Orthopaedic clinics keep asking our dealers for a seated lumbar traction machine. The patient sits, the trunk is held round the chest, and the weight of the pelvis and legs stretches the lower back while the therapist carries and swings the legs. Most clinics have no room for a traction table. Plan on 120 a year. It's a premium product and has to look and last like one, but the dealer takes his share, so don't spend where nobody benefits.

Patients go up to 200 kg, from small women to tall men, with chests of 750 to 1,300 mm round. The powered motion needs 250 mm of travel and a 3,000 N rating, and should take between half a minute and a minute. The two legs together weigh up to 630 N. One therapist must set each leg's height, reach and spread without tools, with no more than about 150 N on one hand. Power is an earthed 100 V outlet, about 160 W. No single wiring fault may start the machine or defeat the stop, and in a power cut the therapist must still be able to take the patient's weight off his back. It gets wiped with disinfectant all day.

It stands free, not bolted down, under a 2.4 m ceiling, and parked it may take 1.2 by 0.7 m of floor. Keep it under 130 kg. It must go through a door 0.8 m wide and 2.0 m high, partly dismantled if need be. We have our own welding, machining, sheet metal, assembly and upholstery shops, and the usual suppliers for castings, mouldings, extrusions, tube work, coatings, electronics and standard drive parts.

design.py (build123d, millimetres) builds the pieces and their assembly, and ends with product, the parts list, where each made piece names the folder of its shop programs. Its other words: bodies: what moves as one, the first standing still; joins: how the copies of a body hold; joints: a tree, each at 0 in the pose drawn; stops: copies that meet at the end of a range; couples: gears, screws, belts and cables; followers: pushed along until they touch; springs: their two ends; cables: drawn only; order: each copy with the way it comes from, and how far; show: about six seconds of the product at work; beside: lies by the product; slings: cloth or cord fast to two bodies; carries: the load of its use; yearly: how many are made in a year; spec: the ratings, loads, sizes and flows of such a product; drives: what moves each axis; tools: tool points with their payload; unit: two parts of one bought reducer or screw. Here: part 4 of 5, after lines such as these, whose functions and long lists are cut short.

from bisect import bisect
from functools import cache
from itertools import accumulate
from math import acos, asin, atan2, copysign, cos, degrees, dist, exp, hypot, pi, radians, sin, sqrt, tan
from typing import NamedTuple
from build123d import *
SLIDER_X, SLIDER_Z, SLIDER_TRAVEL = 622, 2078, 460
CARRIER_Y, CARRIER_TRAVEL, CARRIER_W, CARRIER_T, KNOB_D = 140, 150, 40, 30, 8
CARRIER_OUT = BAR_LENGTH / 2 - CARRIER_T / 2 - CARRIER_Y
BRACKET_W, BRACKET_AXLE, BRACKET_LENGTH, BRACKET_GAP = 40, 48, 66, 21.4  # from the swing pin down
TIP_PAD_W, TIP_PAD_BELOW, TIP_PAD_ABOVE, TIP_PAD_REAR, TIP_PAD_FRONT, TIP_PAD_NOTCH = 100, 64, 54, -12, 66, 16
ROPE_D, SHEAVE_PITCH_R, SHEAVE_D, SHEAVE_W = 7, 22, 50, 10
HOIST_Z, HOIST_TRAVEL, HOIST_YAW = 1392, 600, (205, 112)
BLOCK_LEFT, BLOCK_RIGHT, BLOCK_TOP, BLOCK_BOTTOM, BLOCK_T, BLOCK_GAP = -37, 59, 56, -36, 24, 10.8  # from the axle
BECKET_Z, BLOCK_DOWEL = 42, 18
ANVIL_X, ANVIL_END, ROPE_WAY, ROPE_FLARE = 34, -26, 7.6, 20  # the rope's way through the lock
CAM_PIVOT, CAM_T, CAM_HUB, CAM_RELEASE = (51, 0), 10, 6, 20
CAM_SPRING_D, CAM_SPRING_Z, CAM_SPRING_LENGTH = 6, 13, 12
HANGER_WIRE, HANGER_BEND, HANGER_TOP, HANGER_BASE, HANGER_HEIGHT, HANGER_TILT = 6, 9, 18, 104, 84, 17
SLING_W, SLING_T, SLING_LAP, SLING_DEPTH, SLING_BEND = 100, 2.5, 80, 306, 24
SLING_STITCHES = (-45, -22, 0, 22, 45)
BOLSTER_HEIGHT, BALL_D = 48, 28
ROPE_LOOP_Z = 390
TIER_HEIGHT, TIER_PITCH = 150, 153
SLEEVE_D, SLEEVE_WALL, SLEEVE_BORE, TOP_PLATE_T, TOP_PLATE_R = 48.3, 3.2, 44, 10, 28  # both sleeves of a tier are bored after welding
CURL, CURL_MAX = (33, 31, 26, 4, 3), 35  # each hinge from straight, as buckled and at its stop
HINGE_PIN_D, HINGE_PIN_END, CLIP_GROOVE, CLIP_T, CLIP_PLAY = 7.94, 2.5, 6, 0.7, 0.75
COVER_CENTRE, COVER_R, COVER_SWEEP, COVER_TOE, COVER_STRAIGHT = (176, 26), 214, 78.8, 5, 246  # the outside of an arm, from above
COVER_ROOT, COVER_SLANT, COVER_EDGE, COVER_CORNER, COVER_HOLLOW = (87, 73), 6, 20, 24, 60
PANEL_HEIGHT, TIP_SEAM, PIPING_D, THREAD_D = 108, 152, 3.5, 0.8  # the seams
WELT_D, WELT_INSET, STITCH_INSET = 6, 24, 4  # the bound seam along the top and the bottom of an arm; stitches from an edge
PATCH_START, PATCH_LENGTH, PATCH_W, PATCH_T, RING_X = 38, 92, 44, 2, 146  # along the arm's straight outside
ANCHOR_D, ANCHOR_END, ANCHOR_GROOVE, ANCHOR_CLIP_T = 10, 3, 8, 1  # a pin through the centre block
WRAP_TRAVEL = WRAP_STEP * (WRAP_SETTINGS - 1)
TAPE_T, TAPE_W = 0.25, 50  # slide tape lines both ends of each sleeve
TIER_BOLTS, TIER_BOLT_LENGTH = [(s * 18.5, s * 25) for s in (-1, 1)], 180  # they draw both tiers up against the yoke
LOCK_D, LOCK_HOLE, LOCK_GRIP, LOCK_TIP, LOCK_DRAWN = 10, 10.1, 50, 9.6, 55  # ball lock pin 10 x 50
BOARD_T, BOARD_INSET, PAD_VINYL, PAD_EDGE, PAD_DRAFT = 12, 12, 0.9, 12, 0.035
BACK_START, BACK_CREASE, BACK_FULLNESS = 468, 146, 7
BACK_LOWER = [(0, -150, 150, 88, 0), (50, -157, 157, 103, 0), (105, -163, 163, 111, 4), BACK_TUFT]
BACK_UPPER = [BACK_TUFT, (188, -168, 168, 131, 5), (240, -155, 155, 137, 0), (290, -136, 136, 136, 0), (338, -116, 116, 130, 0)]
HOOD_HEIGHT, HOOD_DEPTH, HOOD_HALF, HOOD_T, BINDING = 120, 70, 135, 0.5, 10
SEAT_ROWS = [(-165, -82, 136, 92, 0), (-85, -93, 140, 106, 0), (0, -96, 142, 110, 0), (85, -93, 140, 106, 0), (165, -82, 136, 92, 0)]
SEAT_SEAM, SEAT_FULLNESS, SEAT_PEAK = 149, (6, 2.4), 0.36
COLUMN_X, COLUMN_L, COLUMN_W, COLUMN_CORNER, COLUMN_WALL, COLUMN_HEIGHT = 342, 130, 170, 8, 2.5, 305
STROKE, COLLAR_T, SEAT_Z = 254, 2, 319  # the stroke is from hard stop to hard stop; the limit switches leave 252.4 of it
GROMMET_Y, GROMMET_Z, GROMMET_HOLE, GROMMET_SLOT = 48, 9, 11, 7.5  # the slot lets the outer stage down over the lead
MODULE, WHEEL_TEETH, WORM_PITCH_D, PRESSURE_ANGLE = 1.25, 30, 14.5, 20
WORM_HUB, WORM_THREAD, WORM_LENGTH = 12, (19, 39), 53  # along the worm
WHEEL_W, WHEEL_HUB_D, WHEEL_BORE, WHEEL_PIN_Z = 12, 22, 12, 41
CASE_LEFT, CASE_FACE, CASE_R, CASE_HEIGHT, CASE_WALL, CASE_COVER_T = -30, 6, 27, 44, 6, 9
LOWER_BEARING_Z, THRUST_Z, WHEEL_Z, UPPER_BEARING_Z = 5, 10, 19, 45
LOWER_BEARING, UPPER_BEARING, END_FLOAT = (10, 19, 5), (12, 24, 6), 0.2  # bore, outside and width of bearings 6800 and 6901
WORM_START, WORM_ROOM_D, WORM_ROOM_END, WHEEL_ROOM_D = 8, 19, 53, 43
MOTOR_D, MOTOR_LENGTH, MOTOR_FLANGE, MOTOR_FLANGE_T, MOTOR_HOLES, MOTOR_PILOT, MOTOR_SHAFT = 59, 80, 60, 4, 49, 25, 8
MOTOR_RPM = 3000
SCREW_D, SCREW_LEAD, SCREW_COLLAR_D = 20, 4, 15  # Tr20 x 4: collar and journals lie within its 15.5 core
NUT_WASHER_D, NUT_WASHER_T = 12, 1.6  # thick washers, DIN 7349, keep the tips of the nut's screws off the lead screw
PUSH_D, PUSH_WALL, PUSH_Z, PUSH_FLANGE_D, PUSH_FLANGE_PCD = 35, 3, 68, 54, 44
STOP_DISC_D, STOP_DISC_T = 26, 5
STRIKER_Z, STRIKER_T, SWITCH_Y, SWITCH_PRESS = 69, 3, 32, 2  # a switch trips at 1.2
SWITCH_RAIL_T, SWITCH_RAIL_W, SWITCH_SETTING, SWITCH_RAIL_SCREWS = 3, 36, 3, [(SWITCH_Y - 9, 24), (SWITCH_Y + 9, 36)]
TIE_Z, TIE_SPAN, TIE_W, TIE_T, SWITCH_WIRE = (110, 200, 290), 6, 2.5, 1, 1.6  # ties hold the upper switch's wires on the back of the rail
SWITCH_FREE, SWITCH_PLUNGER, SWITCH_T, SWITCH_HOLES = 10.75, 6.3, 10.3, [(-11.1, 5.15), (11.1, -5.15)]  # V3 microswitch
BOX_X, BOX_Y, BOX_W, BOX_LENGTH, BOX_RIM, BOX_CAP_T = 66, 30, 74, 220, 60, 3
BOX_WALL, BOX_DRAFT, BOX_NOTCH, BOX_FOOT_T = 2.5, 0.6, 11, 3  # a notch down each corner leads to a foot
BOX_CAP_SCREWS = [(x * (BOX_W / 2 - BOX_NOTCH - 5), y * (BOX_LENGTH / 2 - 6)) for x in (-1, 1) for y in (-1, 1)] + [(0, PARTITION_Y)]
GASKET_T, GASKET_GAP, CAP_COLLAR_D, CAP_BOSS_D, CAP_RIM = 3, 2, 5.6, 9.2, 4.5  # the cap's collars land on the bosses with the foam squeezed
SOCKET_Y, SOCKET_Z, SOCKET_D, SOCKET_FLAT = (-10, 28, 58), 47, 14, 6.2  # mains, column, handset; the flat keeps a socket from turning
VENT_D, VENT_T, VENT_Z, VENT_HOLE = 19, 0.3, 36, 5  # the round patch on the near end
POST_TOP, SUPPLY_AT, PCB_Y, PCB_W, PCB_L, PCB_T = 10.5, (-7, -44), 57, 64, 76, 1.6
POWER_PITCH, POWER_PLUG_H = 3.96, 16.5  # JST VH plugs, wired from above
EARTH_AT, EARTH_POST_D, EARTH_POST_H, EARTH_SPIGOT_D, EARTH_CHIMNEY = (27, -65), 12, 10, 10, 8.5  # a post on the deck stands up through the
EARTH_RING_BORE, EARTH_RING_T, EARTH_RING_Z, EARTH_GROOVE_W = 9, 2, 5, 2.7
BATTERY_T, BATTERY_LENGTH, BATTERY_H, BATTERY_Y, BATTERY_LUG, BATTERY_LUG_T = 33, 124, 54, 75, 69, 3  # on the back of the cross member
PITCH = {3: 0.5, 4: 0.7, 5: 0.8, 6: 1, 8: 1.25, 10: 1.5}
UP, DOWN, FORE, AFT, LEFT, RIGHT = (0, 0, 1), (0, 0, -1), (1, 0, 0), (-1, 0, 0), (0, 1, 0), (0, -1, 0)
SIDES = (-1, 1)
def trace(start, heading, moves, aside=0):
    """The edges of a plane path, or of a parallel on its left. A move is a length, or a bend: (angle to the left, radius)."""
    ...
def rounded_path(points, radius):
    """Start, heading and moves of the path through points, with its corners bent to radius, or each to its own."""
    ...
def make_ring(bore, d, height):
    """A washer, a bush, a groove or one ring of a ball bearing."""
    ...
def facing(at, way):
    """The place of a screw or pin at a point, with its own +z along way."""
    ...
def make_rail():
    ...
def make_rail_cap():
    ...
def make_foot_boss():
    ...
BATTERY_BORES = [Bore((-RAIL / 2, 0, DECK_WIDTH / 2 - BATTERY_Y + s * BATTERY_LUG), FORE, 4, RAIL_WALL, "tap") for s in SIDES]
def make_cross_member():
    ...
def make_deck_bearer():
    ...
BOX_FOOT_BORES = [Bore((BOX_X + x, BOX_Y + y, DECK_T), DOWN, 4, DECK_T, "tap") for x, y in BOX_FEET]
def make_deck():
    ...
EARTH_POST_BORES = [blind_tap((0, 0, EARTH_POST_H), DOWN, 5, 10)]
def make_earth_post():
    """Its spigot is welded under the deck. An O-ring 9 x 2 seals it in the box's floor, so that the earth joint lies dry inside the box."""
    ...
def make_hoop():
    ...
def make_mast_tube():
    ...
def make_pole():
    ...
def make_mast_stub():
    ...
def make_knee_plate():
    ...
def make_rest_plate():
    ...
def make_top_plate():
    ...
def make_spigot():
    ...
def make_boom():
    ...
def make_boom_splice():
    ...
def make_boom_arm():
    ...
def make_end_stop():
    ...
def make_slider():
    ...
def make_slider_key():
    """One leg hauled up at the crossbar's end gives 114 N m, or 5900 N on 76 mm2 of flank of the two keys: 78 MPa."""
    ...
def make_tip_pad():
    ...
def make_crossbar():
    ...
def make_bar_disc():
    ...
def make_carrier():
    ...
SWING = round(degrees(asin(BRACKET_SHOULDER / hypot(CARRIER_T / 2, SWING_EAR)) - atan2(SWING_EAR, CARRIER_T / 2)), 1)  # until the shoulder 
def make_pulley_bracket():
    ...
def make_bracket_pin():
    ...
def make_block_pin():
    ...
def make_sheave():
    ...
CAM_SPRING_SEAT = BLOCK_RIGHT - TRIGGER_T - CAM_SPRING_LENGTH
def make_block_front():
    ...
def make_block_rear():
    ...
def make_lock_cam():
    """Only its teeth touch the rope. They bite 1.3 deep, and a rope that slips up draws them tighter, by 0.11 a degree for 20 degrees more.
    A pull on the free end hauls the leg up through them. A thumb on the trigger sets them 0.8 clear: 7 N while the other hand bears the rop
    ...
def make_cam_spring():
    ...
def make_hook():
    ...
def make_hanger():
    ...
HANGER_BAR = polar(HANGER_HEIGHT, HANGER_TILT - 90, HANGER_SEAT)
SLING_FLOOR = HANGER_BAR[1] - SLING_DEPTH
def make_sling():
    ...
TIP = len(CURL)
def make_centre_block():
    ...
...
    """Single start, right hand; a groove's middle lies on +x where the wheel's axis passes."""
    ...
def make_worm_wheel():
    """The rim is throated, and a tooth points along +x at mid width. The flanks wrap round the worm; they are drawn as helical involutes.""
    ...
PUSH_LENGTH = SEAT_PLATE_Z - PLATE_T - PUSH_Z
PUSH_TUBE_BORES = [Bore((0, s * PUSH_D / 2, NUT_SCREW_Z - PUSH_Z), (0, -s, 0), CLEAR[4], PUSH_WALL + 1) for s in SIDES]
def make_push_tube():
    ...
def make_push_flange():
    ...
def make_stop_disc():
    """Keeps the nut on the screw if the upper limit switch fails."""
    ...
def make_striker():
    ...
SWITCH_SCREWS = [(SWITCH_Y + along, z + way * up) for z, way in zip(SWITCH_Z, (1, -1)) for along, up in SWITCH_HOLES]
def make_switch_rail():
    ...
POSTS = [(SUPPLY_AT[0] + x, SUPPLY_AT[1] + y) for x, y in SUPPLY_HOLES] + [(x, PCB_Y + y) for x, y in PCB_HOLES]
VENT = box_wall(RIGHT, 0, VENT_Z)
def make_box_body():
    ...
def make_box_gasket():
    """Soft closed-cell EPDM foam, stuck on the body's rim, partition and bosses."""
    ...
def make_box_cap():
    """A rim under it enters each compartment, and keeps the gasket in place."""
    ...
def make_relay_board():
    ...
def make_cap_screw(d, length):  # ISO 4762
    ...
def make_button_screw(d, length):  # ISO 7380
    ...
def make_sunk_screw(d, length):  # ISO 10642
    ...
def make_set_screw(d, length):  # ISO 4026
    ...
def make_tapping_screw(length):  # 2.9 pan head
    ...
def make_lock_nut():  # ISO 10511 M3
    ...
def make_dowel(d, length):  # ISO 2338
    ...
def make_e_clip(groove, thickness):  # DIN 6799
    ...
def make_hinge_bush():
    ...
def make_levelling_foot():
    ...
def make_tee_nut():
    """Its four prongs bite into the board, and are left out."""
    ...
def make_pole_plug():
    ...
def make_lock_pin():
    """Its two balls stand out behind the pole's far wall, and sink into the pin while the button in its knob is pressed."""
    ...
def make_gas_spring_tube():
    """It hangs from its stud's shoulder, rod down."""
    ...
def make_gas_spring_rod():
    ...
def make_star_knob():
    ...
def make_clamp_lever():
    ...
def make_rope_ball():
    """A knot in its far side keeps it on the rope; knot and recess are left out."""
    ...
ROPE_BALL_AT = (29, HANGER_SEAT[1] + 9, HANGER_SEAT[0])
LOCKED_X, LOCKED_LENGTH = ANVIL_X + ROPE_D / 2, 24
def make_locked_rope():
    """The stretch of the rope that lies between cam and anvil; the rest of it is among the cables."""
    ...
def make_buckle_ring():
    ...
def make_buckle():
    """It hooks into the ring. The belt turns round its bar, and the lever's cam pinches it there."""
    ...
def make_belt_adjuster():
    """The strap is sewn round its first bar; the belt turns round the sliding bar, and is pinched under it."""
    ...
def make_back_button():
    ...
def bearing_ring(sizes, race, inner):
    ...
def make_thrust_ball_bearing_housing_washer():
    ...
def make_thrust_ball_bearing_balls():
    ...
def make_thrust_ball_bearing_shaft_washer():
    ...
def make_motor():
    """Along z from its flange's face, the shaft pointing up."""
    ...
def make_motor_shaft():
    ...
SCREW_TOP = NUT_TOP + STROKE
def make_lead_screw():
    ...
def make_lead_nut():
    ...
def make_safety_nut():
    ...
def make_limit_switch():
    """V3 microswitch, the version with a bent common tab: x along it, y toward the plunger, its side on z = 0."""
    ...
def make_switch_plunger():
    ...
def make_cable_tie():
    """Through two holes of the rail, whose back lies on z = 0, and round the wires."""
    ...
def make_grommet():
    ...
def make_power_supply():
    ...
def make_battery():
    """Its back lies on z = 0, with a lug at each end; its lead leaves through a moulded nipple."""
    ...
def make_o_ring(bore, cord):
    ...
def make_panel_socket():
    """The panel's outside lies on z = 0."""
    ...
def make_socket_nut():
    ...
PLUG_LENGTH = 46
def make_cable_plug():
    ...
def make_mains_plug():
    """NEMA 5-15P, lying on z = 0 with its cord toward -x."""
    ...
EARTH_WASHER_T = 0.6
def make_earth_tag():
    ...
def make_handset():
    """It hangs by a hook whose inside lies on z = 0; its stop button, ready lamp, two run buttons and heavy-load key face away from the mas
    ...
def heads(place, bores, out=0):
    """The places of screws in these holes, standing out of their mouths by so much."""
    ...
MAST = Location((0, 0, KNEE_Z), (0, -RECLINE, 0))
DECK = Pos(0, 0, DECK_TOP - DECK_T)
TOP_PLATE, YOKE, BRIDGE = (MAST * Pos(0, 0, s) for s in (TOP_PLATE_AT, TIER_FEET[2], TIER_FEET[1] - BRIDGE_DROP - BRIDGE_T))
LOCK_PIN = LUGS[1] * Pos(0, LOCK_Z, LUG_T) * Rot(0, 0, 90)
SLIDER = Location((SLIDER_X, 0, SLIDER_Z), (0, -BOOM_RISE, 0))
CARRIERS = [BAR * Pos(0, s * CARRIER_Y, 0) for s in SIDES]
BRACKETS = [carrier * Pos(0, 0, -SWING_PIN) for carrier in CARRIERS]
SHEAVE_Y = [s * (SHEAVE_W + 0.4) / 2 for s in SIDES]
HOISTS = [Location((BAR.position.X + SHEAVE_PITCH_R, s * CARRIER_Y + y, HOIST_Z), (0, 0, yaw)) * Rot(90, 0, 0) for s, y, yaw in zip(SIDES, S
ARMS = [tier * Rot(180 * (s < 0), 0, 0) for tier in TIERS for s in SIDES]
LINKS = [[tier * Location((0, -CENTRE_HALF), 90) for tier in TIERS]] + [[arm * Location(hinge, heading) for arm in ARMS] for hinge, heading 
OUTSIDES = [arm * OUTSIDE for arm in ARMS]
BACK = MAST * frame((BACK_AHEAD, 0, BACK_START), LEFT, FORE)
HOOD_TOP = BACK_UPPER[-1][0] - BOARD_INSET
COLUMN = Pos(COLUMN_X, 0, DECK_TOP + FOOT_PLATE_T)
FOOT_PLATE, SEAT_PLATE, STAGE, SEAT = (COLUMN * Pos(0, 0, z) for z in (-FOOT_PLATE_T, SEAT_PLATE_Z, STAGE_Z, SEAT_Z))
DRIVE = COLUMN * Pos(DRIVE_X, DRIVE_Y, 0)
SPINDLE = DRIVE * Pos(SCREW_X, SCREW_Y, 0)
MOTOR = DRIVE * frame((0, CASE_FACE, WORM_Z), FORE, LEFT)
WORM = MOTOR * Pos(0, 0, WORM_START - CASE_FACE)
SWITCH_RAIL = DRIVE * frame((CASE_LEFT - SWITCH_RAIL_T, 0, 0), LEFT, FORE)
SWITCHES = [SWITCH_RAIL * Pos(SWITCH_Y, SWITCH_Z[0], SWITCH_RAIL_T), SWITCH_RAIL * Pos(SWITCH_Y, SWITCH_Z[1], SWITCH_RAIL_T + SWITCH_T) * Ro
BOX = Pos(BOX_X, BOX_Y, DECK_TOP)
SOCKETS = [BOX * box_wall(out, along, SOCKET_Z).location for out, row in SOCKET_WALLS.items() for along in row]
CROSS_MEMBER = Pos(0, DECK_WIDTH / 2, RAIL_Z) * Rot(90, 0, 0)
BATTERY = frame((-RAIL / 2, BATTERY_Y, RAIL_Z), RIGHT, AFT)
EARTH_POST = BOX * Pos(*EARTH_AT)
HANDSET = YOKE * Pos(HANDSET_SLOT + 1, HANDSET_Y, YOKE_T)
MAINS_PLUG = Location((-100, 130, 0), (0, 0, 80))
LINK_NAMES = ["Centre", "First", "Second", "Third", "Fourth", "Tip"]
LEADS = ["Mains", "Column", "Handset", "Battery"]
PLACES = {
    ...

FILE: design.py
    "Flange screw": heads(SEAT_PLATE, SEAT_PLATE_BORES[4:]),
    "Grommet": [COLUMN * facing((-COLUMN_L / 2, GROMMET_Y, GROMMET_Z), FORE)],
    "Gear case": [DRIVE],
    "Gear cover": [DRIVE * Pos(0, 0, CASE_HEIGHT)],
    "Cover screw": heads(DRIVE, CASE_TOP_BORES, CASE_COVER_T),
    "Motor": [MOTOR],
    "Motor shaft": [MOTOR * Pos(0, 0, -28)],
    "Drive screw": heads(DRIVE, CASE_FACE_BORES, MOTOR_FLANGE_T) + heads(DRIVE, CASE_JIG_BORES[3:], SWITCH_RAIL_T),
    "Worm": [WORM],
    "Worm set screw": [WORM * facing((-MOTOR_SHAFT / 2 - 3.5, 0, WORM_HUB / 2), AFT)],
    "Worm bush": [MOTOR * Pos(0, 0, WORM_ROOM_END - CASE_FACE)],
    "Worm wheel": [SPINDLE * Pos(0, 0, WHEEL_Z)],
    "Wheel pin": [SPINDLE * facing((-10, 0, WHEEL_PIN_Z), FORE)],
    **{f"Lower bearing {part}": [SPINDLE * Pos(0, 0, LOWER_BEARING_Z)] for part in ("inner", "outer")},
    **{f"Upper bearing {part}": [SPINDLE * Pos(0, 0, UPPER_BEARING_Z)] for part in ("inner", "outer")},
    **{f"Thrust {part}": [SPINDLE * Pos(0, 0, THRUST_Z)] for part in ("race", "balls", "washer")},
    "Lead screw": [SPINDLE],
    "Lead nut": [SPINDLE],
    "Safety nut": [SPINDLE],
    "Stop disc": [SPINDLE * Pos(0, 0, SCREW_TOP)],
    "Stop disc screw": [SPINDLE * Pos(0, 0, SCREW_TOP + STOP_DISC_T)],
    "Push tube": [SPINDLE * Pos(0, 0, PUSH_Z)],
    "Push flange": [SPINDLE * Pos(0, 0, PUSH_Z + PUSH_LENGTH)],
    "Striker": [SPINDLE * Pos(0, 0, STRIKER_Z)],
    "Nut washer": heads(SPINDLE * Pos(0, 0, PUSH_Z), PUSH_TUBE_BORES),
    "Nut screw": heads(SPINDLE * Pos(0, 0, PUSH_Z), PUSH_TUBE_BORES, NUT_WASHER_T),
    "Switch rail": [SWITCH_RAIL],
    "Limit switch": SWITCHES,
    "Switch plunger": [SWITCHES[0] * Pos(0, -SWITCH_PRESS, 0), SWITCHES[1]],
    "Switch screw": [SWITCH_RAIL * Pos(*at, SWITCH_RAIL_T + SWITCH_T) for at in SWITCH_SCREWS],
    "Switch nut": [SWITCH_RAIL * facing((*at, 0), DOWN) for at in SWITCH_SCREWS],
    "Cable tie": [SWITCH_RAIL * Pos(SWITCH_Y, z, 0) for z in TIE_Z],
    "Box body": [BOX],
    "Box gasket": [BOX * Pos(0, 0, BOX_RIM - (GASKET_T - GASKET_GAP) / 2)],  # drawn at its free thickness, midway between rim and cap
    "Box cap": [BOX * Pos(0, 0, BOX_RIM + GASKET_GAP)],
    "Box vent": [BOX * VENT.location],
    "Box screw": heads(DECK, BOX_FOOT_BORES, BOX_FOOT_T),
    "Battery": [BATTERY],
    "Battery screw": heads(CROSS_MEMBER, BATTERY_BORES, BATTERY_LUG_T),
    "Earth post": [EARTH_POST],
    "Earth post seal": [EARTH_POST * Pos(0, 0, EARTH_RING_Z)],
    "Earth tag": [EARTH_POST * Location((0, 0, EARTH_POST_H), (0, 0, 90))],
    "Earth washer": heads(EARTH_POST, EARTH_POST_BORES, 0.8),
    "Earth screw": heads(EARTH_POST, EARTH_POST_BORES, 0.8 + EARTH_WASHER_T),
    "Cap screw": [BOX * Pos(x, y, BOX_RIM + GASKET_GAP + BOX_CAP_T) for x, y in BOX_CAP_SCREWS],
    "Board screw": [BOX * Pos(x, y, POST_TOP + PCB_T) for x, y in POSTS],
    "Power supply": [BOX * Pos(*SUPPLY_AT, POST_TOP)],
    "Relay board": [BOX * Pos(0, PCB_Y, POST_TOP)],
    **{f"{lead} {part}": [at] for lead, at in zip(LEADS, SOCKETS) for part in ("socket", "plug")},
    "Socket nut": [at * Pos(0, 0, -BOX_WALL - 3) for at in SOCKETS],
    "Wall plug": [MAINS_PLUG],
    "Handset": [HANDSET],
}


def placed(name, piece):
    return [at * piece for at in PLACES[name]]


if __name__ == "__main__":
    assembly = Compound(children=[
        *placed("Rail", make_rail()),  # Rail
        *placed("Rail cap", make_rail_cap()),  # Rail cap
        *placed("Foot boss", make_foot_boss()),  # Foot boss
        *placed("Cross member", make_cross_member()),  # Cross member
        *placed("Deck bearer", make_deck_bearer()),  # Deck bearer
        *placed("Deck", make_deck()),  # Deck
        *placed("Earth post", make_earth_post()),  # Earth post
        *placed("Hoop", make_hoop()),  # Hoop
        *placed("Mast tube", make_mast_tube()),  # Mast tube
        *placed("Knee plate", make_knee_plate()),  # Knee plate
        *placed("Pole", make_pole()),  # Pole
        *placed("Mast stub", make_mast_stub()),  # Mast stub
        *placed("Rest plate", make_rest_plate()),  # Rest plate
        *placed("Spigot", make_spigot()),  # Spigot
        *placed("Top plate", make_top_plate()),  # Top plate
        *placed("Boom", make_boom()),  # Boom
        *placed("Boom splice", make_boom_splice()),  # Boom splice
        *placed("Boom arm", make_boom_arm()),  # Boom arm
        *placed("End stop", make_end_stop()),  # End stop
        *placed("Crossbar", make_crossbar()),  # Crossbar
        *placed("Bar disc", make_bar_disc()),  # Bar disc
        *placed("Bracket pin", make_bracket_pin()),  # Bracket pin
        *placed("Block pin", make_block_pin()),  # Block pin
        *placed("Lock cam", make_lock_cam()),  # Lock cam
        *placed("Hook", make_hook()),  # Hook
        *placed("Hanger", make_hanger()),  # Hanger
        *placed("Column collar", make_column_collar()),  # Column collar
        *placed("Stop disc", make_stop_disc()),  # Stop disc
        *placed("Foot plate", make_foot_plate()),  # Foot plate
        *placed("Seat plate", make_seat_plate()),  # Seat plate
        *placed("Slider", make_slider()),  # Slider
        *placed("Slider key", make_slider_key()),  # Slider key
        *placed("Carrier", make_carrier()),  # Carrier
        *placed("Pulley bracket", make_pulley_bracket()),  # Pulley bracket
        *placed("Outer column", make_outer_column()),  # Outer column
        *placed("Middle column", make_middle_column()),  # Middle column
        *placed("Inner column", make_inner_column()),  # Inner column
        *placed("Gear case", make_gear_case()),  # Gear case
        *placed("Gear cover", make_gear_cover()),  # Gear cover
        *placed("Block front", make_block_front()),  # Block front
        *placed("Block rear", make_block_rear()),  # Block rear
        *placed("Sheave", make_sheave()),  # Sheave
        *placed("Glide", make_glide()),  # Glide
        *placed("Foot glide", make_foot_glide()),  # Foot glide
        *placed("Top glide", make_top_glide()),  # Top glide
        *placed("Cam spring", make_cam_spring()),  # Cam spring
        *placed("Belt staple", make_belt_staple()),  # Belt staple
        *placed("Belt anchor", make_belt_anchor()),  # Belt anchor
        *placed("Sleeve", make_sleeve()),  # Sleeve
        *placed("Centre block", make_centre_block()),  # Centre block
        *placed("Centre face plate", make_centre_face_plate()),  # Centre face plate
        *placed("Centre cushion", make_centre_cushion()),  # Centre cushion
        *placed("First block", make_first_block()),  # First block
        *placed("First face plate", make_first_face_plate()),  # First face plate
        *placed("First cushion", make_first_cushion()),  # First cushion
        *placed("First hinge pin", make_first_hinge_pin()),  # First hinge pin
        *placed("Second block", make_second_block()),  # Second block
        *placed("Second face plate", make_second_face_plate()),  # Second face plate
        *placed("Second cushion", make_second_cushion()),  # Second cushion
        *placed("Second hinge pin", make_second_hinge_pin()),  # Second hinge pin
        *placed("Third block", make_third_block()),  # Third block
        *placed("Third face plate", make_third_face_plate()),  # Third face plate
        *placed("Third cushion", make_third_cushion()),  # Third cushion
        *placed("Third hinge pin", make_third_hinge_pin()),  # Third hinge pin
        *placed("Fourth block", make_fourth_block()),  # Fourth block
        *placed("Fourth face plate", make_fourth_face_plate()),  # Fourth face plate
        *placed("Fourth cushion", make_fourth_cushion()),  # Fourth cushion
        *placed("Fourth hinge pin", make_fourth_hinge_pin()),  # Fourth hinge pin
        *placed("Tip block", make_tip_block()),  # Tip block
        *placed("Tip face plate", make_tip_face_plate()),  # Tip face plate
        *placed("Tip cushion", make_tip_cushion()),  # Tip cushion
        *placed("Tip hinge pin", make_tip_hinge_pin()),  # Tip hinge pin
        *placed("Gap insert", make_gap_insert()),  # Gap insert
        *placed("Root insert", make_root_insert()),  # Root insert
        *placed("Centre padding", make_centre_padding()),  # Centre padding
        *placed("Left padding", make_left_padding()),  # Left padding
        *placed("Right padding", make_right_padding()),  # Right padding
        *placed("Back foam", make_back_foam()),  # Back foam
        *placed("Seat foam", make_seat_foam()),  # Seat foam
        *placed("Bolster foam", make_bolster_foam()),  # Bolster foam
        *placed("Tip pad", make_tip_pad()),  # Tip pad
        *placed("Centre cover", make_centre_cover()),  # Centre cover
        *placed("Root flap", make_root_flap()),  # Root flap
        *placed("Outer cover", make_outer_cover()),  # Outer cover
        *placed("Inner cover", make_inner_cover()),  # Inner cover
        *placed("Left gusset", make_left_gusset()),  # Left gusset
        *placed("Right gusset", make_right_gusset()),  # Right gusset
        *placed("Patch", make_patch()),  # Patch
        *placed("Back cover", make_back_cover()),  # Back cover

        *placed("Seat cover", make_seat_cover()),  # Seat cover
        *placed("Seat left panel", make_seat_left_panel()),  # Seat left panel
        *placed("Seat right panel", make_seat_right_panel()),  # Seat right panel
        *placed("Bolster cover", make_bolster_cover()),  # Bolster cover
        *placed("Sling", make_sling()),  # Sling
        *placed("Hood binding", make_hood_binding()),  # Hood binding
        *placed("Liner", make_liner()),  # Liner
        *placed("Wrap strap", make_wrap_strap()),  # Wrap strap
        *placed("Belt", make_belt()),  # Belt
        *placed("Hood", make_hood()),  # Hood
        *placed("Back board", make_back_board()),  # Back board
        *placed("Seat board", make_seat_board()),  # Seat board
        *placed("Push tube", make_push_tube()),  # Push tube
        *placed("Push flange", make_push_flange()),  # Push flange
        *placed("Striker", make_striker()),  # Striker
        *placed("Switch rail", make_switch_rail()),  # Switch rail
        *placed("Worm", make_worm()),  # Worm
        *placed("Worm wheel", make_worm_wheel()),  # Worm wheel
        *placed("Box body", make_box_body()),  # Box body
        *placed("Box cap", make_box_cap()),  # Box cap
        *placed("Box gasket", make_box_gasket()),  # Box gasket
        *placed("Relay board", make_relay_board()),  # Relay board
        *placed("Bridge", make_bridge()),  # Bridge
        *placed("Yoke", make_yoke()),  # Yoke
        *placed("Back stay", make_back_stay()),  # Back stay
        *placed("Lock lug", make_lock_lug()),  # Lock lug
        *placed("Back top panel", make_back_top_panel()),  # Back top panel
        *placed("Tier bolt", make_cap_screw(8, TIER_BOLT_LENGTH)),  # Tier bolt
        *placed("Top plate screw", make_set_screw(6, 8)),  # Top plate screw
        *placed("Boom bolt", make_cap_screw(8, 20)),  # Boom bolt
        *placed("End stop screw", make_set_screw(6, 8)),  # End stop screw
        *placed("Crossbar set screw", make_set_screw(8, 12)),  # Crossbar set screw
        *placed("Bar disc screw", make_button_screw(6, 12)),  # Bar disc screw
        *placed("Carrier stop screw", make_cap_screw(4, 8)),  # Carrier stop screw
        *placed("Pin screw", make_button_screw(5, 8)),  # Pin screw
        *placed("Back screw", make_cap_screw(6, 25)),  # Back screw
        *placed("Seat screw", make_cap_screw(6, 20)),  # Seat screw
        *placed("Column bolt", make_cap_screw(8, 16)),  # Column bolt
        *placed("Collar screw", make_button_screw(6, 12)),  # Collar screw
        *placed("Port screw", make_sunk_screw(6, 16)),  # Port screw
        *placed("Case screw", make_sunk_screw(5, 16)),  # Case screw
        *placed("Flange screw", make_sunk_screw(5, 12)),  # Flange screw
        *placed("Cover screw", make_cap_screw(4, 16)),  # Cover screw
        *placed("Drive screw", make_cap_screw(4, 10)),  # Drive screw
        *placed("Worm set screw", make_set_screw(4, 4)),  # Worm set screw
        *placed("Stop disc screw", make_sunk_screw(6, 16)),  # Stop disc screw
        *placed("Nut screw", make_button_screw(4, 8)),  # Nut screw
        *placed("Switch screw", make_cap_screw(3, 20)),  # Switch screw
        *placed("Switch nut", make_lock_nut()),  # Switch nut
        *placed("Column washer", make_ring(8.4, 16, 1.6)),  # Column washer
        *placed("Nut washer", make_ring(4.3, NUT_WASHER_D, NUT_WASHER_T)),  # Nut washer
        *placed("Key screw", make_cap_screw(4, 16)),  # Key screw
        *placed("Box screw", make_cap_screw(4, 10)),  # Box screw
        *placed("Battery screw", make_cap_screw(4, 10)),  # Battery screw
        *placed("Earth screw", make_cap_screw(5, 10)),  # Earth screw
        *placed("Cap screw", make_tapping_screw(13)),  # Cap screw
        *placed("Board screw", make_tapping_screw(9.5)),  # Board screw
        *placed("Block dowel", make_dowel(5, BLOCK_DOWEL)),  # Block dowel
        *placed("Wheel pin", make_dowel(4, 20)),  # Wheel pin
        *placed("Hinge clip", make_e_clip(CLIP_GROOVE, CLIP_T)),  # Hinge clip
        *placed("Anchor clip", make_e_clip(ANCHOR_GROOVE, ANCHOR_CLIP_T)),  # Anchor clip
        *placed("Levelling foot", make_levelling_foot()),  # Levelling foot
        *placed("Pole plug", make_pole_plug()),  # Pole plug
        *placed("Slide tape", make_ring(SLEEVE_BORE - 2 * TAPE_T, SLEEVE_BORE, TAPE_W)),  # Slide tape
        *placed("Lock pin", make_lock_pin()),  # Lock pin
        *placed("Gas spring tube", make_gas_spring_tube()),  # Gas spring tube
        *placed("Gas spring rod", make_gas_spring_rod()),  # Gas spring rod
        *placed("Clamp lever", make_clamp_lever()),  # Clamp lever
        *placed("Star knob", make_star_knob()),  # Star knob
        *placed("Locked rope", make_locked_rope()),  # Locked rope
        *placed("Back button", make_back_button()),  # Back button
        *placed("Rope ball", make_rope_ball()),  # Rope ball
        *placed("Hinge bush", make_hinge_bush()),  # Hinge bush
        *placed("Buckle", make_buckle()),  # Buckle
        *placed("Buckle ring", make_buckle_ring()),  # Buckle ring
        *placed("Belt adjuster", make_belt_adjuster()),  # Belt adjuster
        *placed("Tee nut", make_tee_nut()),  # Tee nut
        *placed("Grommet", make_grommet()),  # Grommet
        *placed("Cable tie", make_cable_tie()),  # Cable tie
        *placed("Motor", make_motor()),  # Motor
        *placed("Motor shaft", make_motor_shaft()),  # Motor shaft
        *placed("Worm bush", make_ring(6.02, 10.04, 10)),  # Worm bush
        *placed("Lower bearing inner", bearing_ring(LOWER_BEARING, 12.9, True)),  # Lower bearing inner
        *placed("Lower bearing outer", bearing_ring(LOWER_BEARING, 12.9, False)),  # Lower bearing outer
        *placed("Upper bearing inner", bearing_ring(UPPER_BEARING, 15.8, True)),  # Upper bearing inner
        *placed("Upper bearing outer", bearing_ring(UPPER_BEARING, 15.8, False)),  # Upper bearing outer
        *placed("Thrust race", make_thrust_ball_bearing_housing_washer()),  # Thrust race
        *placed("Thrust balls", make_thrust_ball_bearing_balls()),  # Thrust balls
        *placed("Thrust washer", make_thrust_ball_bearing_shaft_washer()),  # Thrust washer
        *placed("Lead screw", make_lead_screw()),  # Lead screw
        *placed("Lead nut", make_lead_nut()),  # Lead nut
        *placed("Safety nut", make_safety_nut()),  # Safety nut
        *placed("Limit switch", make_limit_switch()),  # Limit switch
        *placed("Switch plunger", make_switch_plunger()),  # Switch plunger
        *placed("Earth washer", make_ring(5.3, 10, EARTH_WASHER_T)),  # Earth washer
        *placed("Earth tag", make_earth_tag()),  # Earth tag
        *placed("Earth post seal", make_o_ring(EARTH_RING_BORE, EARTH_RING_T)),  # Earth post seal
        *placed("Box vent", make_ring(0, VENT_D, VENT_T)),  # Box vent
        *placed("Power supply", make_power_supply()),  # Power supply
        *placed("Battery", make_battery()),  # Battery
        *placed("Mains socket", make_panel_socket()),  # Mains socket
        *placed("Mains plug", make_cable_plug()),  # Mains plug
        *placed("Column socket", make_panel_socket()),  # Column socket
        *placed("Column plug", make_cable_plug()),  # Column plug
        *placed("Handset socket", make_panel_socket()),  # Handset socket
        *placed("Handset plug", make_cable_plug()),  # Handset plug
        *placed("Battery socket", make_panel_socket()),  # Battery socket
        *placed("Battery plug", make_cable_plug()),  # Battery plug
        *placed("Socket nut", make_socket_nut()),  # Socket nut
        *placed("Wall plug", make_mains_plug()),  # Wall plug
        *placed("Handset", make_handset()),  # Handset
    ])


# ================================================================ the product
LINK_STEEL = ("structural steel S355", "zinc steel")
STAINLESS, PLATED = ("stainless steel 304", "brushed stainless steel"), ("mild steel S235", "zinc steel")
ALUMINIUM, ANODISED = (("aluminium 6061-T6", finish) for finish in ("aluminium", "anodised aluminium"))
ACETAL, BLACK_ACETAL = (("acetal (POM)", finish) for finish in ("white plastic", "black plastic"))
BRONZE, PLYWOOD, CIRCUIT = ("phosphor bronze", "bronze"), ("plywood", "birch"), ("FR4", "green plastic")
FOAM, BLUE_FOAM, GREY_PLASTIC, CLEAR_FILM = ("foam", "#e6dcae foam"), ("foam", "#5b9bca plastic"), ("PC-ABS V0", "#bfc3c0 plastic"), ("PET", "clear")
BLUE_VINYL = ("leather", "#5b9bca plastic")  # vinyl leather cloth
BLACK_RUBBER, WEBBING, SEAL_FOAM = ("rubber", "black rubber"), ("fabric", "#202020 fabric"), ("foam", "#8d908e foam")
WORM_SET = "worm reducer set 30:1, module 1.25, greased: hardened and ground worm, throated bronze wheel, bored to order"
SCREW_SET = "lead screw Tr20 x 4, rolled, ends machined, with bronze nut and steel safety nut"
SEAT_MOTOR = "permanent-magnet DC motor 24 V 105 W, 3000 rpm, 0.33 N m, 6 A, 10% duty, with thermal switch, ball bearings for 300 N of thrust, flange 60"
GAS_SPRING = "gas spring 8/18, stroke 250, length 550 between its M6 studs, 250 N"
THRUST_BEARING = "thrust ball bearing 51101, 12 x 26 x 9"
SOCKET_THREAD = {"male": True, "d": SOCKET_D, "pitch": 1, "from": [0, 0, 0], "to": [0, 0, -14]}


def made(folder, kind, **more):
    return {"folder": folder, "material": kind[0], "finish": kind[1], **more}


def bought(what, material=None, finish=None, grams=None, **more):
    return {"bought": what, **{key: value for key, value in (("material", material), ("finish", finish), ("grams", grams)) if value}, **more}


def thread(d, start, end, male=False):
    return {"male": male, "d": d, "pitch": PITCH[d], "from": list(start), "to": list(end)}


def every(*names):
    return [f"{name}-{n + 1}" for name in names for n in range(len(PLACES[name]))]


def some(name, *numbers):
    return [f"{name}-{n}" for n in numbers]


def point(place, at=(0, 0, 0)):
    return [round(v, 3) for v in (place * Pos(Vector(at))).position]


def way(place, direction=UP):
    return [round(v, 6) for v in (place * Pos(Vector(direction))).position - place.position]


def station(body, place, at, heading):
    return [body, point(place, at), way(place, heading)]


def place_of(copy):
    name, number = copy.rsplit("-", 1)
    return PLACES[name][int(number) - 1]


def put(copies, direction, travel):
    return [{"put": [copy], "from": list(direction), "travel": travel} for copy in copies]


def drive(copies, travel=30, direction=UP):
    """Each copy comes in along an axis of its own."""
    return [step for copy in copies for step in put([copy], way(place_of(copy), direction), travel)]


def first(copy):
    return [{"put": [copy]}]


def laid(copies, how):
    return [{"put": [copy], "in_place": how} for copy in copies]


def group(name, steps, direction, travel, **more):
    return [{"group": name, "steps": steps}, {"put": [f"@{name}"], "from": list(direction), "travel": travel, **more}]


def joined(how, *pairs):
    return [[a, b, how] for a, b in pairs]


TIER_NAMES, SIDE_NAMES = ("lower", "upper"), ("right", "left")
ARM_NAMES = [f"{tier} {side}" for tier in TIER_NAMES for side in SIDE_NAMES]
MAST_UP, MAST_FORE, BOOM_FORE = way(MAST), way(MAST, FORE), way(SLIDER, FORE)


def link_body(arm, k):
    return f"{ARM_NAMES[arm]} {LINK_NAMES[k].lower()} block" if k else "wrap"


def link_copy(arm, k, part):
    return f"{LINK_NAMES[k]} {part}-{arm + 1 if k else arm // 2 + 1}"


def hinge_pair(name, arm, k):
    return some(name, *(2 * (4 * (k - 1) + arm) + j for j in (1, 2)))


def gap_inserts(arm, k):
    return some("Gap insert", 4 * (k - 2) + arm + 1) if k > 1 else hinge_pair("Root insert", arm, k)


def arm_halves(arm, part):
    """The upper and the lower one of an arm's two paddings or gussets."""
    upper_left = (arm % 2 == 1) == (part == "padding")
    return [f"{side} {part}-{arm + 1}" for side in (("Left", "Right") if upper_left else ("Right", "Left"))]


def belt_eye(arm):
    return f"{('Belt adjuster', 'Buckle ring')[arm % 2]}-{arm // 2 + 1}"


def cord(d, body, place, points):
    """Piping or a row of stitches that runs smoothly through points."""
    ends = [points[0], *points, points[-1]]
    return {"d": d, "finish": BLUE_VINYL[1], "through": [station(body, place, at, (Vector(b) - Vector(a)).normalized()) for a, at, b in zip(ends, points, ends[2:])]}


def plane_cord(d, body, place, path):
    """The same along a plane path."""
    edges = trace(*path)
    poses = [(edge, k / count) for edge in edges for count in [3 if edge.geom_type == GeomType.CIRCLE and edge.length > 100 else 1] for k in range(count)] + [(edges[-1], 1)]
    return {"d": d, "finish": BLUE_VINYL[1], "through": [station(body, place, edge @ part, edge % part) for edge, part in poses]}


bodies = {
    "frame": [],
    "wrap": every("Centre block", "Centre face plate", "Centre cushion", "Centre padding", "Centre cover", "Sleeve", "Slide tape", "Root flap", "Belt anchor", "Anchor clip", "Bridge", "Tier bolt", "Yoke", "Lock lug", "Gas spring tube", "Handset")
    + every("Back stay", "Back screw", "Back board", "Back foam", "Back cover", "Back top panel", "Back button", "Hood", "Hood binding") + some("Tee nut", 5, 6, 7, 8),
    "lock pin": ["Lock pin-1"],
    "seat": every("Seat board", "Seat foam", "Seat cover", "Seat left panel", "Seat right panel", "Seat screw", "Seat plate", "Inner column", "Flange screw", "Push tube", "Push flange", "Striker", "Nut washer", "Nut screw", "Lead nut", "Safety nut", "Glide") + some("Tee nut", 1, 2, 3, 4) + some("Port screw", 5, 6, 7, 8),
    "middle stage": every("Middle column", "Foot glide", "Top glide"),
    "spindle": every("Lead screw", "Worm wheel", "Wheel pin", "Lower bearing inner", "Upper bearing inner", "Thrust washer", "Stop disc", "Stop disc screw"),
    "thrust cage": ["Thrust balls-1"],
    "rotor": every("Motor shaft", "Worm", "Worm set screw"),
    "lower plunger": ["Switch plunger-1"],
    "upper plunger": ["Switch plunger-2"],
    "slider": every("Slider", "Slider key", "Key screw", "Clamp lever", "Crossbar", "Crossbar set screw", "Bar disc", "Bar disc screw", "Carrier stop screw"),
}
joins, joints, stops, slings, springs, followers, cables = [], [], [], [], [], [], []

# The frame is TIG welded, and its seams are blended
joins += joined("weld", *[(f"Rail-{r}", part) for r in (1, 2) for part in [*some("Rail cap", 2 * r - 1, 2 * r), *some("Foot boss", 2 * r - 1, 2 * r), "Cross member-1", *every("Deck bearer"), "Hoop-1"]])
joins += joined("weld", *[("Deck-1", part) for part in ["Cross member-1", *every("Deck bearer", "Earth post")]], *[("Cross member-1", tube) for tube in every("Mast tube")])
joins += joined("weld", *[("Knee plate-1", part) for part in every("Mast tube", "Pole", "Mast stub", "Hoop")], *[("Rest plate-1", part) for part in every("Pole", "Mast stub", "Spigot")])
joins += joined("weld", ("Boom-1", "Boom splice-1"), ("Boom arm-1", "Boom splice-1"), ("Boom-1", "Boom arm-1"), ("Push tube-1", "Push flange-1"), ("Push tube-1", "Striker-1"))
# Bearing seats and the wheel's pin are drawn at their nominal sizes, and are fitted with retaining compound; every screw of the drive, the boom and the tackles has thread-locker
joins += joined("press", *zip(every("Pole plug"), every("Pole")), ("Worm bush-1", "Gear case-1"), ("Wheel pin-1", "Worm wheel-1"), ("Lower bearing outer-1", "Gear case-1"), ("Lower bearing inner-1", "Lead screw-1"), ("Upper bearing inner-1", "Lead screw-1"), ("Thrust washer-1", "Lead screw-1"))
# The keyed plugs are pushed home by hand and latch; the tee nuts hold by their prongs
joins += joined("press", *[(f"{lead} plug-1", f"{lead} socket-1") for lead in LEADS], *zip(every("Tee nut"), ["Seat board-1"] * 4 + ["Back board-1"] * 4))
# The pads' vinyl is also turned under and stapled to the boards, and the button is tied through its pad
joins += joined("glue", *[(f"{pad} foam-1", f"{pad} {part}-1") for pad in ("Seat", "Back") for part in ("board", "cover")], ("Hood-1", "Back board-1"), ("Tip pad-1", "End stop-1"))
joins += joined("glue", ("Box gasket-1", "Box body-1"), ("Box vent-1", "Box body-1"))
joins += joined("sew", ("Hood binding-1", "Hood-1"), ("Back button-1", "Back cover-1"), ("Back top panel-1", "Back cover-1"), *[(f"Seat {side} panel-1", "Seat cover-1") for side in SIDE_NAMES])
joins += [["Grommet-1", "Outer column-1", "snap"], ["Handset-1", "Yoke-1", "rests"]] + [[tie, "Switch rail-1", "tie"] for tie in every("Cable tie")]

# Seat lift: 3000 rpm / 30 x 4 mm is 6.7 mm/s; 0.33 N m x 30 x 0.55 in the ground worm x 0.36 in the screw gives 3080 N
LIFT_SPEED = MOTOR_RPM / 60 / WHEEL_TEETH * SCREW_LEAD
joints += [
    {"name": "seat lift", "type": "slide", "on": "frame", "moves": "seat", "at": point(COLUMN), "axis": UP, "range": [0, STROKE]},
    {"name": "middle stage", "type": "slide", "on": "frame", "moves": "middle stage", "at": point(COLUMN), "axis": UP, "range": [0, MIDDLE_STROKE]},
    {"name": "spindle", "type": "hinge", "on": "frame", "moves": "spindle", "at": point(SPINDLE), "axis": UP},
    {"name": "thrust cage", "type": "hinge", "on": "frame", "moves": "thrust cage", "at": point(SPINDLE), "axis": UP},
    {"name": "rotor", "type": "hinge", "on": "frame", "moves": "rotor", "at": point(MOTOR), "axis": LEFT},
    {"name": "lower limit", "type": "slide", "on": "frame", "moves": "lower plunger", "at": point(SWITCHES[0], (SWITCH_PLUNGER, SWITCH_FREE, SWITCH_T / 2)), "axis": DOWN, "range": [-SWITCH_PRESS, 2.2 - SWITCH_PRESS]},
    {"name": "upper limit", "type": "slide", "on": "frame", "moves": "upper plunger", "at": point(SWITCHES[1], (SWITCH_PLUNGER, SWITCH_FREE, SWITCH_T / 2)), "axis": UP, "range": [0, 2.2]},
    {"name": "boom slider", "type": "slide", "on": "frame", "moves": "slider", "at": point(SLIDER), "axis": BOOM_FORE, "range": [-SLIDER_TRAVEL, 0], "holds_by": ["Clamp lever-1", "Boom arm-1"], "after": {f"{side} hoist": -HOIST_TRAVEL / 2 for side in SIDE_NAMES}},
]
followers += [{"joint": "middle stage", "between": ["Top glide-1", "Glide-1"], "toward": -1}]
followers += [{"joint": f"{end} limit", "between": [f"Switch plunger-{n}", "Striker-1"], "toward": -1} for n, end in enumerate(TIER_NAMES, 1)]
stops += [
    {"joint": "seat lift", "at": 0, "between": ["Safety nut-1", "Gear cover-1"]},
    {"joint": "seat lift", "at": STROKE, "between": ["Lead nut-1", "Stop disc-1"]},
    {"joint": "middle stage", "at": 0, "between": ["Foot glide-1", "Foot plate-1"]},
    {"joint": "boom slider", "at": 0, "between": ["Slider-1", "End stop-1"]},
    {"joint": "boom slider", "at": -SLIDER_TRAVEL, "between": ["Slider key-1", "Boom arm-1"]},
]

# The carriage is set by hand before the patient sits down, so that the wrap meets his chest with the seat on its upper switch
joins += joined("weld", *[("Bridge-1", sleeve) for sleeve in some("Sleeve", 1, 2)], *[("Yoke-1", part) for part in every("Back stay", "Lock lug")])
joins += joined("glue", *[(tape, f"Sleeve-{n // 2 + 1}") for n, tape in enumerate(every("Slide tape"))])
joints += [
    {"name": "wrap height", "type": "slide", "on": "frame", "moves": "wrap", "at": point(YOKE), "axis": MAST_UP, "range": [0, WRAP_TRAVEL], "holds_by": ["Lock pin-1", "Pole-2"], "after": {"lock pin": LOCK_DRAWN}},
    {"name": "lock pin", "type": "slide", "on": "wrap", "moves": "lock pin", "at": point(LOCK_PIN), "axis": LEFT, "range": [0, LOCK_GRIP + LOCK_TIP], "comes_out": True},
]
stops += [
    {"joint": "wrap height", "at": 0, "between": ["Sleeve-1", "Rest plate-1"]},
    {"joint": "wrap height", "at": WRAP_TRAVEL, "between": ["Lock lug-1", "Top plate-1"]},
    {"joint": "lock pin", "at": 0, "between": ["Lock pin-1", "Lock lug-2"]},
]

for n, (side, s, bracket, hoist) in enumerate(zip(SIDE_NAMES, SIDES, BRACKETS, HOISTS), 1):
    pair = (2 * n - 1, 2 * n)
    carrier, pulley, block, cam = (f"{side} {part}" for part in ("carrier", "bracket", "hoist", "cam"))
    bodies[carrier] = [f"Carrier-{n}", f"Star knob-{n}", f"Bracket pin-{n}", f"Pin screw-{n}"]
    bodies[pulley] = [f"Pulley bracket-{n}", f"Bracket pin-{n + 2}", f"Pin screw-{n + 2}"]
    bodies[block] = [f"{name}-{n}" for name in ("Block front", "Block rear", "Cam spring", "Sling", "Bolster foam", "Bolster cover", "Locked rope", "Rope ball")]
    bodies[block] += [copy for name in ("Block pin", "Block dowel", "Hook", "Hanger") for copy in some(name, *pair)] + some("Pin screw", *(k + 4 for k in pair))
    bodies[cam] = [f"Lock cam-{n}"]
    joints += [
        {"name": carrier, "type": "slide", "on": "slider", "moves": carrier, "at": point(CARRIERS[n - 1]), "axis": [0, s, 0], "range": [CARRIER_OUT - CARRIER_TRAVEL, CARRIER_OUT], "holds_by": [f"Star knob-{n}", "Crossbar-1"]},
        {"name": f"{side} swing", "type": "hinge", "on": carrier, "moves": pulley, "at": point(bracket), "axis": FORE, "range": [-SWING, SWING], "holds_by": "load"},
        {"name": block, "type": "cord", "on": pulley, "moves": block, "at": point(bracket, (SHEAVE_PITCH_R, SHEAVE_Y[n - 1], -BRACKET_AXLE)), "axis": DOWN, "range": [-HOIST_TRAVEL / 2, HOIST_TRAVEL / 2], "holds_by": [f"Lock cam-{n}", f"Locked rope-{n}"]},
        {"name": cam, "type": "hinge", "on": block, "moves": cam, "at": point(hoist, CAM_PIVOT), "axis": way(hoist), "range": [0, CAM_RELEASE]},
    ]
    stops += [
        {"joint": carrier, "at": CARRIER_OUT, "between": [f"Carrier-{n}", f"Bar disc-{3 - n}"]},
        {"joint": carrier, "at": CARRIER_OUT - CARRIER_TRAVEL, "between": [f"Carrier-{n}", f"Carrier stop screw-{3 - n}"]},
        *[{"joint": f"{side} swing", "at": end * SWING, "between": [f"Pulley bracket-{n}", f"Carrier-{n}"]} for end in SIDES],
        {"joint": cam, "at": 0, "between": [f"Lock cam-{n}", f"Locked rope-{n}"]},
        {"joint": cam, "at": CAM_RELEASE, "between": [f"Lock cam-{n}", f"Block front-{n}"]},
    ]
    for name, number, on in [(f"{side} first sheave", pair[0], pulley), (f"{side} second sheave", pair[1], pulley), (f"{side} lower sheave", n + 4, block)]:
        bodies[name] = [f"Sheave-{number}"]
        joints.append({"name": name, "type": "hinge", "on": on, "moves": name, "at": point(PLACES["Sheave"][number - 1]), "axis": way(PLACES["Sheave"][number - 1])})
    springs.append({"copy": f"Cam spring-{n}", "from": [block, point(hoist, (CAM_SPRING_SEAT, CAM_SPRING_Z))], "to": [cam, point(hoist, (CAM_SPRING_SEAT + CAM_SPRING_LENGTH, CAM_SPRING_Z))]})
    joins += joined("rests", *zip(some("Hanger", *pair), some("Hook", *pair)))
    joins += [[f"Bolster foam-{n}", f"Sling-{n}", "glue"], [f"Bolster cover-{n}", f"Sling-{n}", "sew"]]

    # The two runs and the locked stretch are one rope, which slides through the block while the cam is held open
    # Four falls: from the becket over the outer sheave, round the lower one, over the inner, and down through the lock
    r, edge, sag, (ball, y, z) = SHEAVE_PITCH_R, SLING_W / 2 + ROPE_D, ROPE_LOOP_Z - HOIST_Z, ROPE_BALL_AT
    outer, inner = ([station(pulley, bracket, (x, s * lane, rise - BRACKET_AXLE), heading) for x, rise, heading in ((r, 0, UP), (0, r, AFT), (-r, 0, DOWN))] for lane in reversed(SHEAVE_Y))
    standing = [[*outer[0][:2], DOWN], station(block, hoist, (0, BECKET_Z + 2.5), RIGHT)]
    under = [station(block, hoist, *pose) for pose in [((r, BLOCK_TOP), RIGHT), ((r, 0), RIGHT), ((0, -r), AFT), ((-r, 0), LEFT), ((-r, BLOCK_TOP), LEFT)]]
    # The free end hangs in a loop beside the sling, and is laid over a hook with its ball
    loop = [((LOCKED_X, ANVIL_END), RIGHT), ((LOCKED_X + 5, BLOCK_BOTTOM - 16), (0.2, -1, 0)), ((edge, SLING_FLOOR + BOLSTER_HEIGHT), RIGHT), ((edge - 3, sag + 110, -5), RIGHT), ((0, sag, 25), (-1, 0, 0.5)), ((-edge, sag + 110, 55), LEFT)]
    loop += [((-edge - 2, SLING_FLOOR + BOLSTER_HEIGHT, 45), LEFT), ((-44, -150, 8), (0.1, 1, 0)), ((-12, y, z), FORE), ((ball + BALL_D / 2, y, z), FORE)]
    runs = [standing, [*outer, *under, *inner, *(station(block, hoist, *pose) for pose in [((LOCKED_X, BLOCK_TOP), RIGHT), *loop])]]
    cables += [{"d": ROPE_D, "finish": "#e4e4e0 fabric", "through": run} for run in runs]

# The four arms of the wrap. The therapist swings them by hand, and the buckled belt keeps them shut
for arm, name in enumerate(ARM_NAMES):
    tier, tip = arm // 2 + 1, link_body(arm, TIP)
    for k in range(1, TIP + 1):
        body, block, before = link_body(arm, k), link_copy(arm, k, "block"), link_copy(arm, k - 1, "block")
        inserts, hinge = gap_inserts(arm, k), f"{name} hinge {k}"
        bodies[body] = [block, link_copy(arm, k, "face plate"), link_copy(arm, k, "cushion"), *inserts, *hinge_pair("Hinge bush", arm, k)]
        bodies[link_body(arm, k - 1)] += [link_copy(arm, k, "hinge pin"), *hinge_pair("Hinge clip", arm, k)]
        joins += [[block, link_copy(arm, k, "face plate"), "weld"], [link_copy(arm, k, "cushion"), link_copy(arm, k, "face plate"), "glue"]] + [[insert, block, "glue"] for insert in inserts]
        joins += [[bush, block, "press"] for bush in hinge_pair("Hinge bush", arm, k)] + [[clip, link_copy(arm, k, "hinge pin"), "snap"] for clip in hinge_pair("Hinge clip", arm, k)]
        joints.append({"name": hinge, "type": "hinge", "on": link_body(arm, k - 1), "moves": body, "at": point(LINKS[k][arm]), "axis": way(LINKS[k][arm], DOWN), "range": [-CURL[k - 1], CURL_MAX - CURL[k - 1]], "limp": True})
        stops += [{"joint": hinge, "at": -CURL[k - 1], "between": [block, before]}, {"joint": hinge, "at": CURL_MAX - CURL[k - 1], "between": [link_copy(arm, k, "face plate"), link_copy(arm, k - 1, "face plate")]}]
    outer, inner, liner, patch, strap = (f"{part}-{arm + 1}" for part in ("Outer cover", "Inner cover", "Liner", "Patch", "Wrap strap"))
    gussets, paddings = arm_halves(arm, "gusset"), arm_halves(arm, "padding")
    bodies[tip] += [*paddings, *gussets, outer, inner, liner, patch, strap, belt_eye(arm), f"{('Belt', 'Buckle')[arm % 2]}-{tier}"]
    bodies[link_body(arm, TIP - 1)].append(f"Belt staple-{arm + 1}")
    joins += joined("sew", *[(panel, gusset) for panel in (outer, inner) for gusset in gussets], (outer, inner), (inner, liner), (patch, outer))
    joins += joined("glue", *[(padding, link_copy(arm, TIP, "block")) for padding in paddings], *zip(gussets, paddings), (inner, link_copy(arm, TIP, "cushion")))
    joins += joined("weld", (f"Sleeve-{arm + 1}", f"Centre block-{tier}"), (f"Belt staple-{arm + 1}", link_copy(arm, TIP - 1, "block")))
    joins += joined("glue", (f"Centre padding-{arm + 1}", f"Centre block-{tier}"), (f"Root flap-{arm + 1}", f"Sleeve-{arm + 1}"))
    joins += [[clip, f"Belt anchor-{arm + 1}", "snap"] for clip in hinge_pair("Anchor clip", arm, 1)]

    # The strap is looped round ring and anchor, and box-stitched to itself: it takes the belt's 500 N to the steel, and none of it goes through the vinyl
    joins += joined("tie", (strap, f"Belt anchor-{arm + 1}"), (strap, belt_eye(arm)))
    slings.append([strap, "wrap", tip])
for tier in (1, 2):
    joins += [[f"Centre block-{tier}", f"Centre face plate-{tier}", "weld"], [f"Centre cushion-{tier}", f"Centre face plate-{tier}", "glue"], [f"Centre cover-{tier}", f"Centre cushion-{tier}", "glue"]]
    joins += joined("clamp", (f"Belt-{tier}", f"Buckle-{tier}"), (f"Belt-{tier}", f"Belt adjuster-{tier}")) + [[f"Buckle-{tier}", f"Buckle ring-{tier}", "linked"]]
    slings.append([f"Belt-{tier}", link_body(2 * tier - 2, TIP), link_body(2 * tier - 1, TIP)])

for arm, at in enumerate(ARMS):
    tip, (start, heading, moves) = link_body(arm, TIP), outside_path(PIPING_D / 2, TIP_CORNER[0])
    piping = (start, heading, [*moves, (-90, COVER_CORNER + PIPING_D / 2), COVER_CORNER])
    for s in SIDES:
        cables.append(plane_cord(PIPING_D, tip, at * Pos(0, 0, s * PANEL_HEIGHT / 2), piping))
        cables.append(plane_cord(WELT_D, tip, at * Pos(0, 0, s * TIER_PITCH / 2), outside_path(-WELT_INSET, COVER_STRAIGHT - WELT_D)))
    front, rear, half = PATCH_START + PATCH_LENGTH, PATCH_START + STITCH_INSET, PATCH_W / 2 - STITCH_INSET
    cables.append(plane_cord(THREAD_D, tip, PLACES["Patch"][arm] * Pos(0, 0, PATCH_T + THREAD_D / 2), rounded_path([(front, -half), (rear, -half), (rear, half), (front, half)], 3 * THREAD_D)))
    cables.append(cord(THREAD_D, tip, OUTSIDES[arm], [(TIP_SEAM, THREAD_D / 2, s * PANEL_HEIGHT / 2) for s in SIDES]))


def back_seam(row, side, turn):
    """A point on the shoulder of a backrest section; turn runs from its side at 0 to its face at 90."""
    y, _, half, height, _ = row
    z = height * sin(radians(turn)) ** (2 / BACK_FULLNESS)
    return (side * ((half - PAD_DRAFT * z) * cos(radians(turn)) ** (2 / BACK_FULLNESS)), y, z)


BACK_TOP, BACK_WIDEST = BACK_UPPER[-1], BACK_UPPER[1]

for s in SIDES:
    rise = [back_seam(row, s, 45) for row in [(PAD_EDGE, *BACK_LOWER[0][1:]), *BACK_LOWER[1:], *BACK_UPPER[1:-1], (BACK_TOP[0] - PAD_EDGE - 4, 0, BACK_TOP[2] + 6, BACK_TOP[3] + 2, 0)]]
    across = [(x, BACK_TOP[0] - 7.5, z - 3) for x, _, z in (back_seam(BACK_TOP, s, turn) for turn in (62, 80, 89, 90))]
    cables += [cord(PIPING_D, "wrap", BACK, rise + across), cord(THREAD_D, "wrap", BACK, [back_seam(BACK_WIDEST, s, turn) for turn in (0, 1, 8, 25, 45)])]
    stitches = [back_seam(row, s, 62) for row in [(PAD_EDGE, *BACK_LOWER[0][1:]), *BACK_LOWER[1:], *BACK_UPPER[1:-1]]]
    binding = [(s * (HOOD_HALF + BINDING_OUT), HOOD_TOP - BINDING / 2, 0), (s * (HOOD_HALF - 8), HOOD_TOP - BINDING / 2, BACK_TOP[3] / 2), rise[-1]]
    cables += [cord(THREAD_D, "wrap", BACK, stitches), cord(WELT_D, "wrap", BACK, binding)]
    seam = [middle + (end - middle) * (SEAT_SEAM / SEAT_ROWS[-1][0]) ** 2 for middle, end in zip(SEAT_ROWS[2][1:], SEAT_ROWS[-1][1:])]
    arch = pad_section(s * SEAT_SEAM, *seam, SEAT_FULLNESS, SEAT_PEAK, -THREAD_D, 0).edges().sort_by(SortBy.LENGTH)[-1]
    cables.append(cord(PIPING_D / 2, "seat", SEAT, [arch @ (k / 16) for k in range(17)]))
    half, low, high, x = TIP_PAD_W / 2 - 5.5, 5.5 - TIP_PAD_BELOW, TIP_PAD_ABOVE - 5.5, TIP_PAD_FRONT - 3
    cables.append(cord(PIPING_D / 2, "frame", SLIDER, [(x, s * y, z) for y, z in [(0, low), (half - 11, low), (half, low + 11), (half, 0), (half, high - 11), (half - 11, high), (0, high)]]))
    for side, hoist in zip(SIDE_NAMES, HOISTS):
        leg = hoist * Pos(0, HANGER_BAR[1], s * HANGER_BAR[0]) * Rot(-s * HANGER_TILT, 0, 0)
        face = s * (THREAD_D - HANGER_WIRE) / 2
        cables += [cord(THREAD_D, f"{side} hoist", leg, [(x, -SLING_LAP - 10, face), (x, SLING_BEND - SLING_DEPTH, face)]) for x in SLING_STITCHES]
        lap, hem = face + s * 1.1 * SLING_T, STITCH_INSET - SLING_LAP
        cables += [cord(THREAD_D, f"{side} hoist", leg, [(x, -3 * HANGER_WIRE, lap), (x, hem, lap)]) for x in SLING_STITCHES]
        cables.append(cord(THREAD_D, f"{side} hoist", leg, [(x, hem, lap) for x in (SLING_STITCHES[0], SLING_STITCHES[-1])]))


def lead(d, finish, *stations):
    """A cable on the frame through (point, direction) stations."""
    return {"d": d, "finish": finish, "through": [["frame", list(at), list(heading)] for at, heading in stations]}


def in_box(x, y, z):
    return point(BOX, (x, y, z))


def on_board(at, pin=1, up=0):
    return in_box(at[0] - (pin - 1) * POWER_PITCH, PCB_Y + at[1], POST_TOP + PCB_T + up)


def into_plug(at, pin=1):
    """A wire comes straight down into its plug on the board."""
    return (on_board(at, pin, POWER_PLUG_H + 4), DOWN), (on_board(at, pin), DOWN)


def in_column(x, y, z):
    return point(COLUMN, (x, y, z))


def on_rail(y, z, out):
    return point(SWITCH_RAIL, (y, z, -out))


def switch_wire(end, pole):
    """Up the back of the rail, round its edge and on to a tab, 5 or more clear of the moving stages."""
    y, out, switch = SWITCH_Y + (2 * end + pole - 1.5) * SWITCH_WIRE - 1.6 * end, SWITCH_WIRE / 2, SWITCHES[end]
    tab = point(switch, [(21.9, 4.5, SWITCH_T / 2), (7.75, -10.5, SWITCH_T / 2)][pole])
    z, edge = tab[2] - COLUMN.position.Z, SWITCH_Y + SWITCH_RAIL_W / 2
    rise = [(on_rail(y, TIE_Z[0], out), UP), (on_rail(y, TIE_Z[-1], out), UP), (on_rail(edge - 4, z - 12 * (1 - pole), 8), (0, 1, 1 - pole))] if end else [(on_rail(edge - 2, z - 14, 8 + 2 * pole), (0, 0.5, 1))]
    start = [(in_column(-50, GROMMET_Y + 2 * pole - 1, GROMMET_Z + 2 * end - 1), FORE), (on_rail(SWITCH_Y + 8 + 2 * pole - 8 * end, 24 + 2 * end, 8), UP)]
    return lead(SWITCH_WIRE, ("orange plastic", "white plastic")[end], *start, *rise, (on_rail(edge + 8, z, -1), FORE), (tab, RIGHT))


# Supply rails
#   mains, 100 V 2 A: wall plug, mains lead, mains socket, fused power supply; each core is sleeved, and the earth core goes to the tag on the deck's post
#   +24 V, 8.4 A: power supply, through the partition, to J1 of the relay board
#   battery, 19.2 V 2 Ah: battery lead, battery socket, J5, fuse F1 10 A; it is trickle charged, and relay K3 changes over to it when the supply fails
#     it only raises the seat, 37 times on a charge: the seat goes down only on mains, and only while the battery holds 20.2 V under a test load
# Loads and inputs
#   motor, 24 V 6 A, with its own thermal switch: J2, column socket, column lead
#     relays K1 (up) and K2 (down) set the direction with no current flowing; MOSFETs Q1 and Q2, in series with them, make and break it; either alone stops the seat
#     at rest the motor is braked through 3.3 ohm, 5 A at most; above 1.9 A, set to 700 N on the seat, a trip holds the MOSFETs off until the button is let go
#   handset: J3, handset socket, handset lead of seven cores, resettable fuse F2 200 mA
#     stop button, latching, two poles: one cuts the relay coils, the other the MOSFETs' gate supply, which has a core of its own; no one short between cores runs the seat
#     run buttons, hold to run, two poles each, behind the stop button: one feeds its coil through its limit switch, the other the gate supply
#     heavy-load key, held with a run button until a heavier patient's weight is on the seat: it lifts the trip to 6.1 A, or 3100 N
#     ready lamp: lit while the seat may be lowered
#   limit switches, normally closed: J4, column socket, column lead; the patient is belted with the seat on the upper one
#   there is no encoder or fan; heat: 17 W in the supply while the seat runs, 2 minutes in 20
GREY_LEAD, HEADER_TOP = "#cfd1cc plastic", POST_TOP + PCB_T + 11
PLUG_TAILS = [point(at, (0, 0, PLUG_LENGTH)) for at in SOCKETS]
SOCKET_BACKS = [point(at, (0, 0, -14)) for at in SOCKETS]
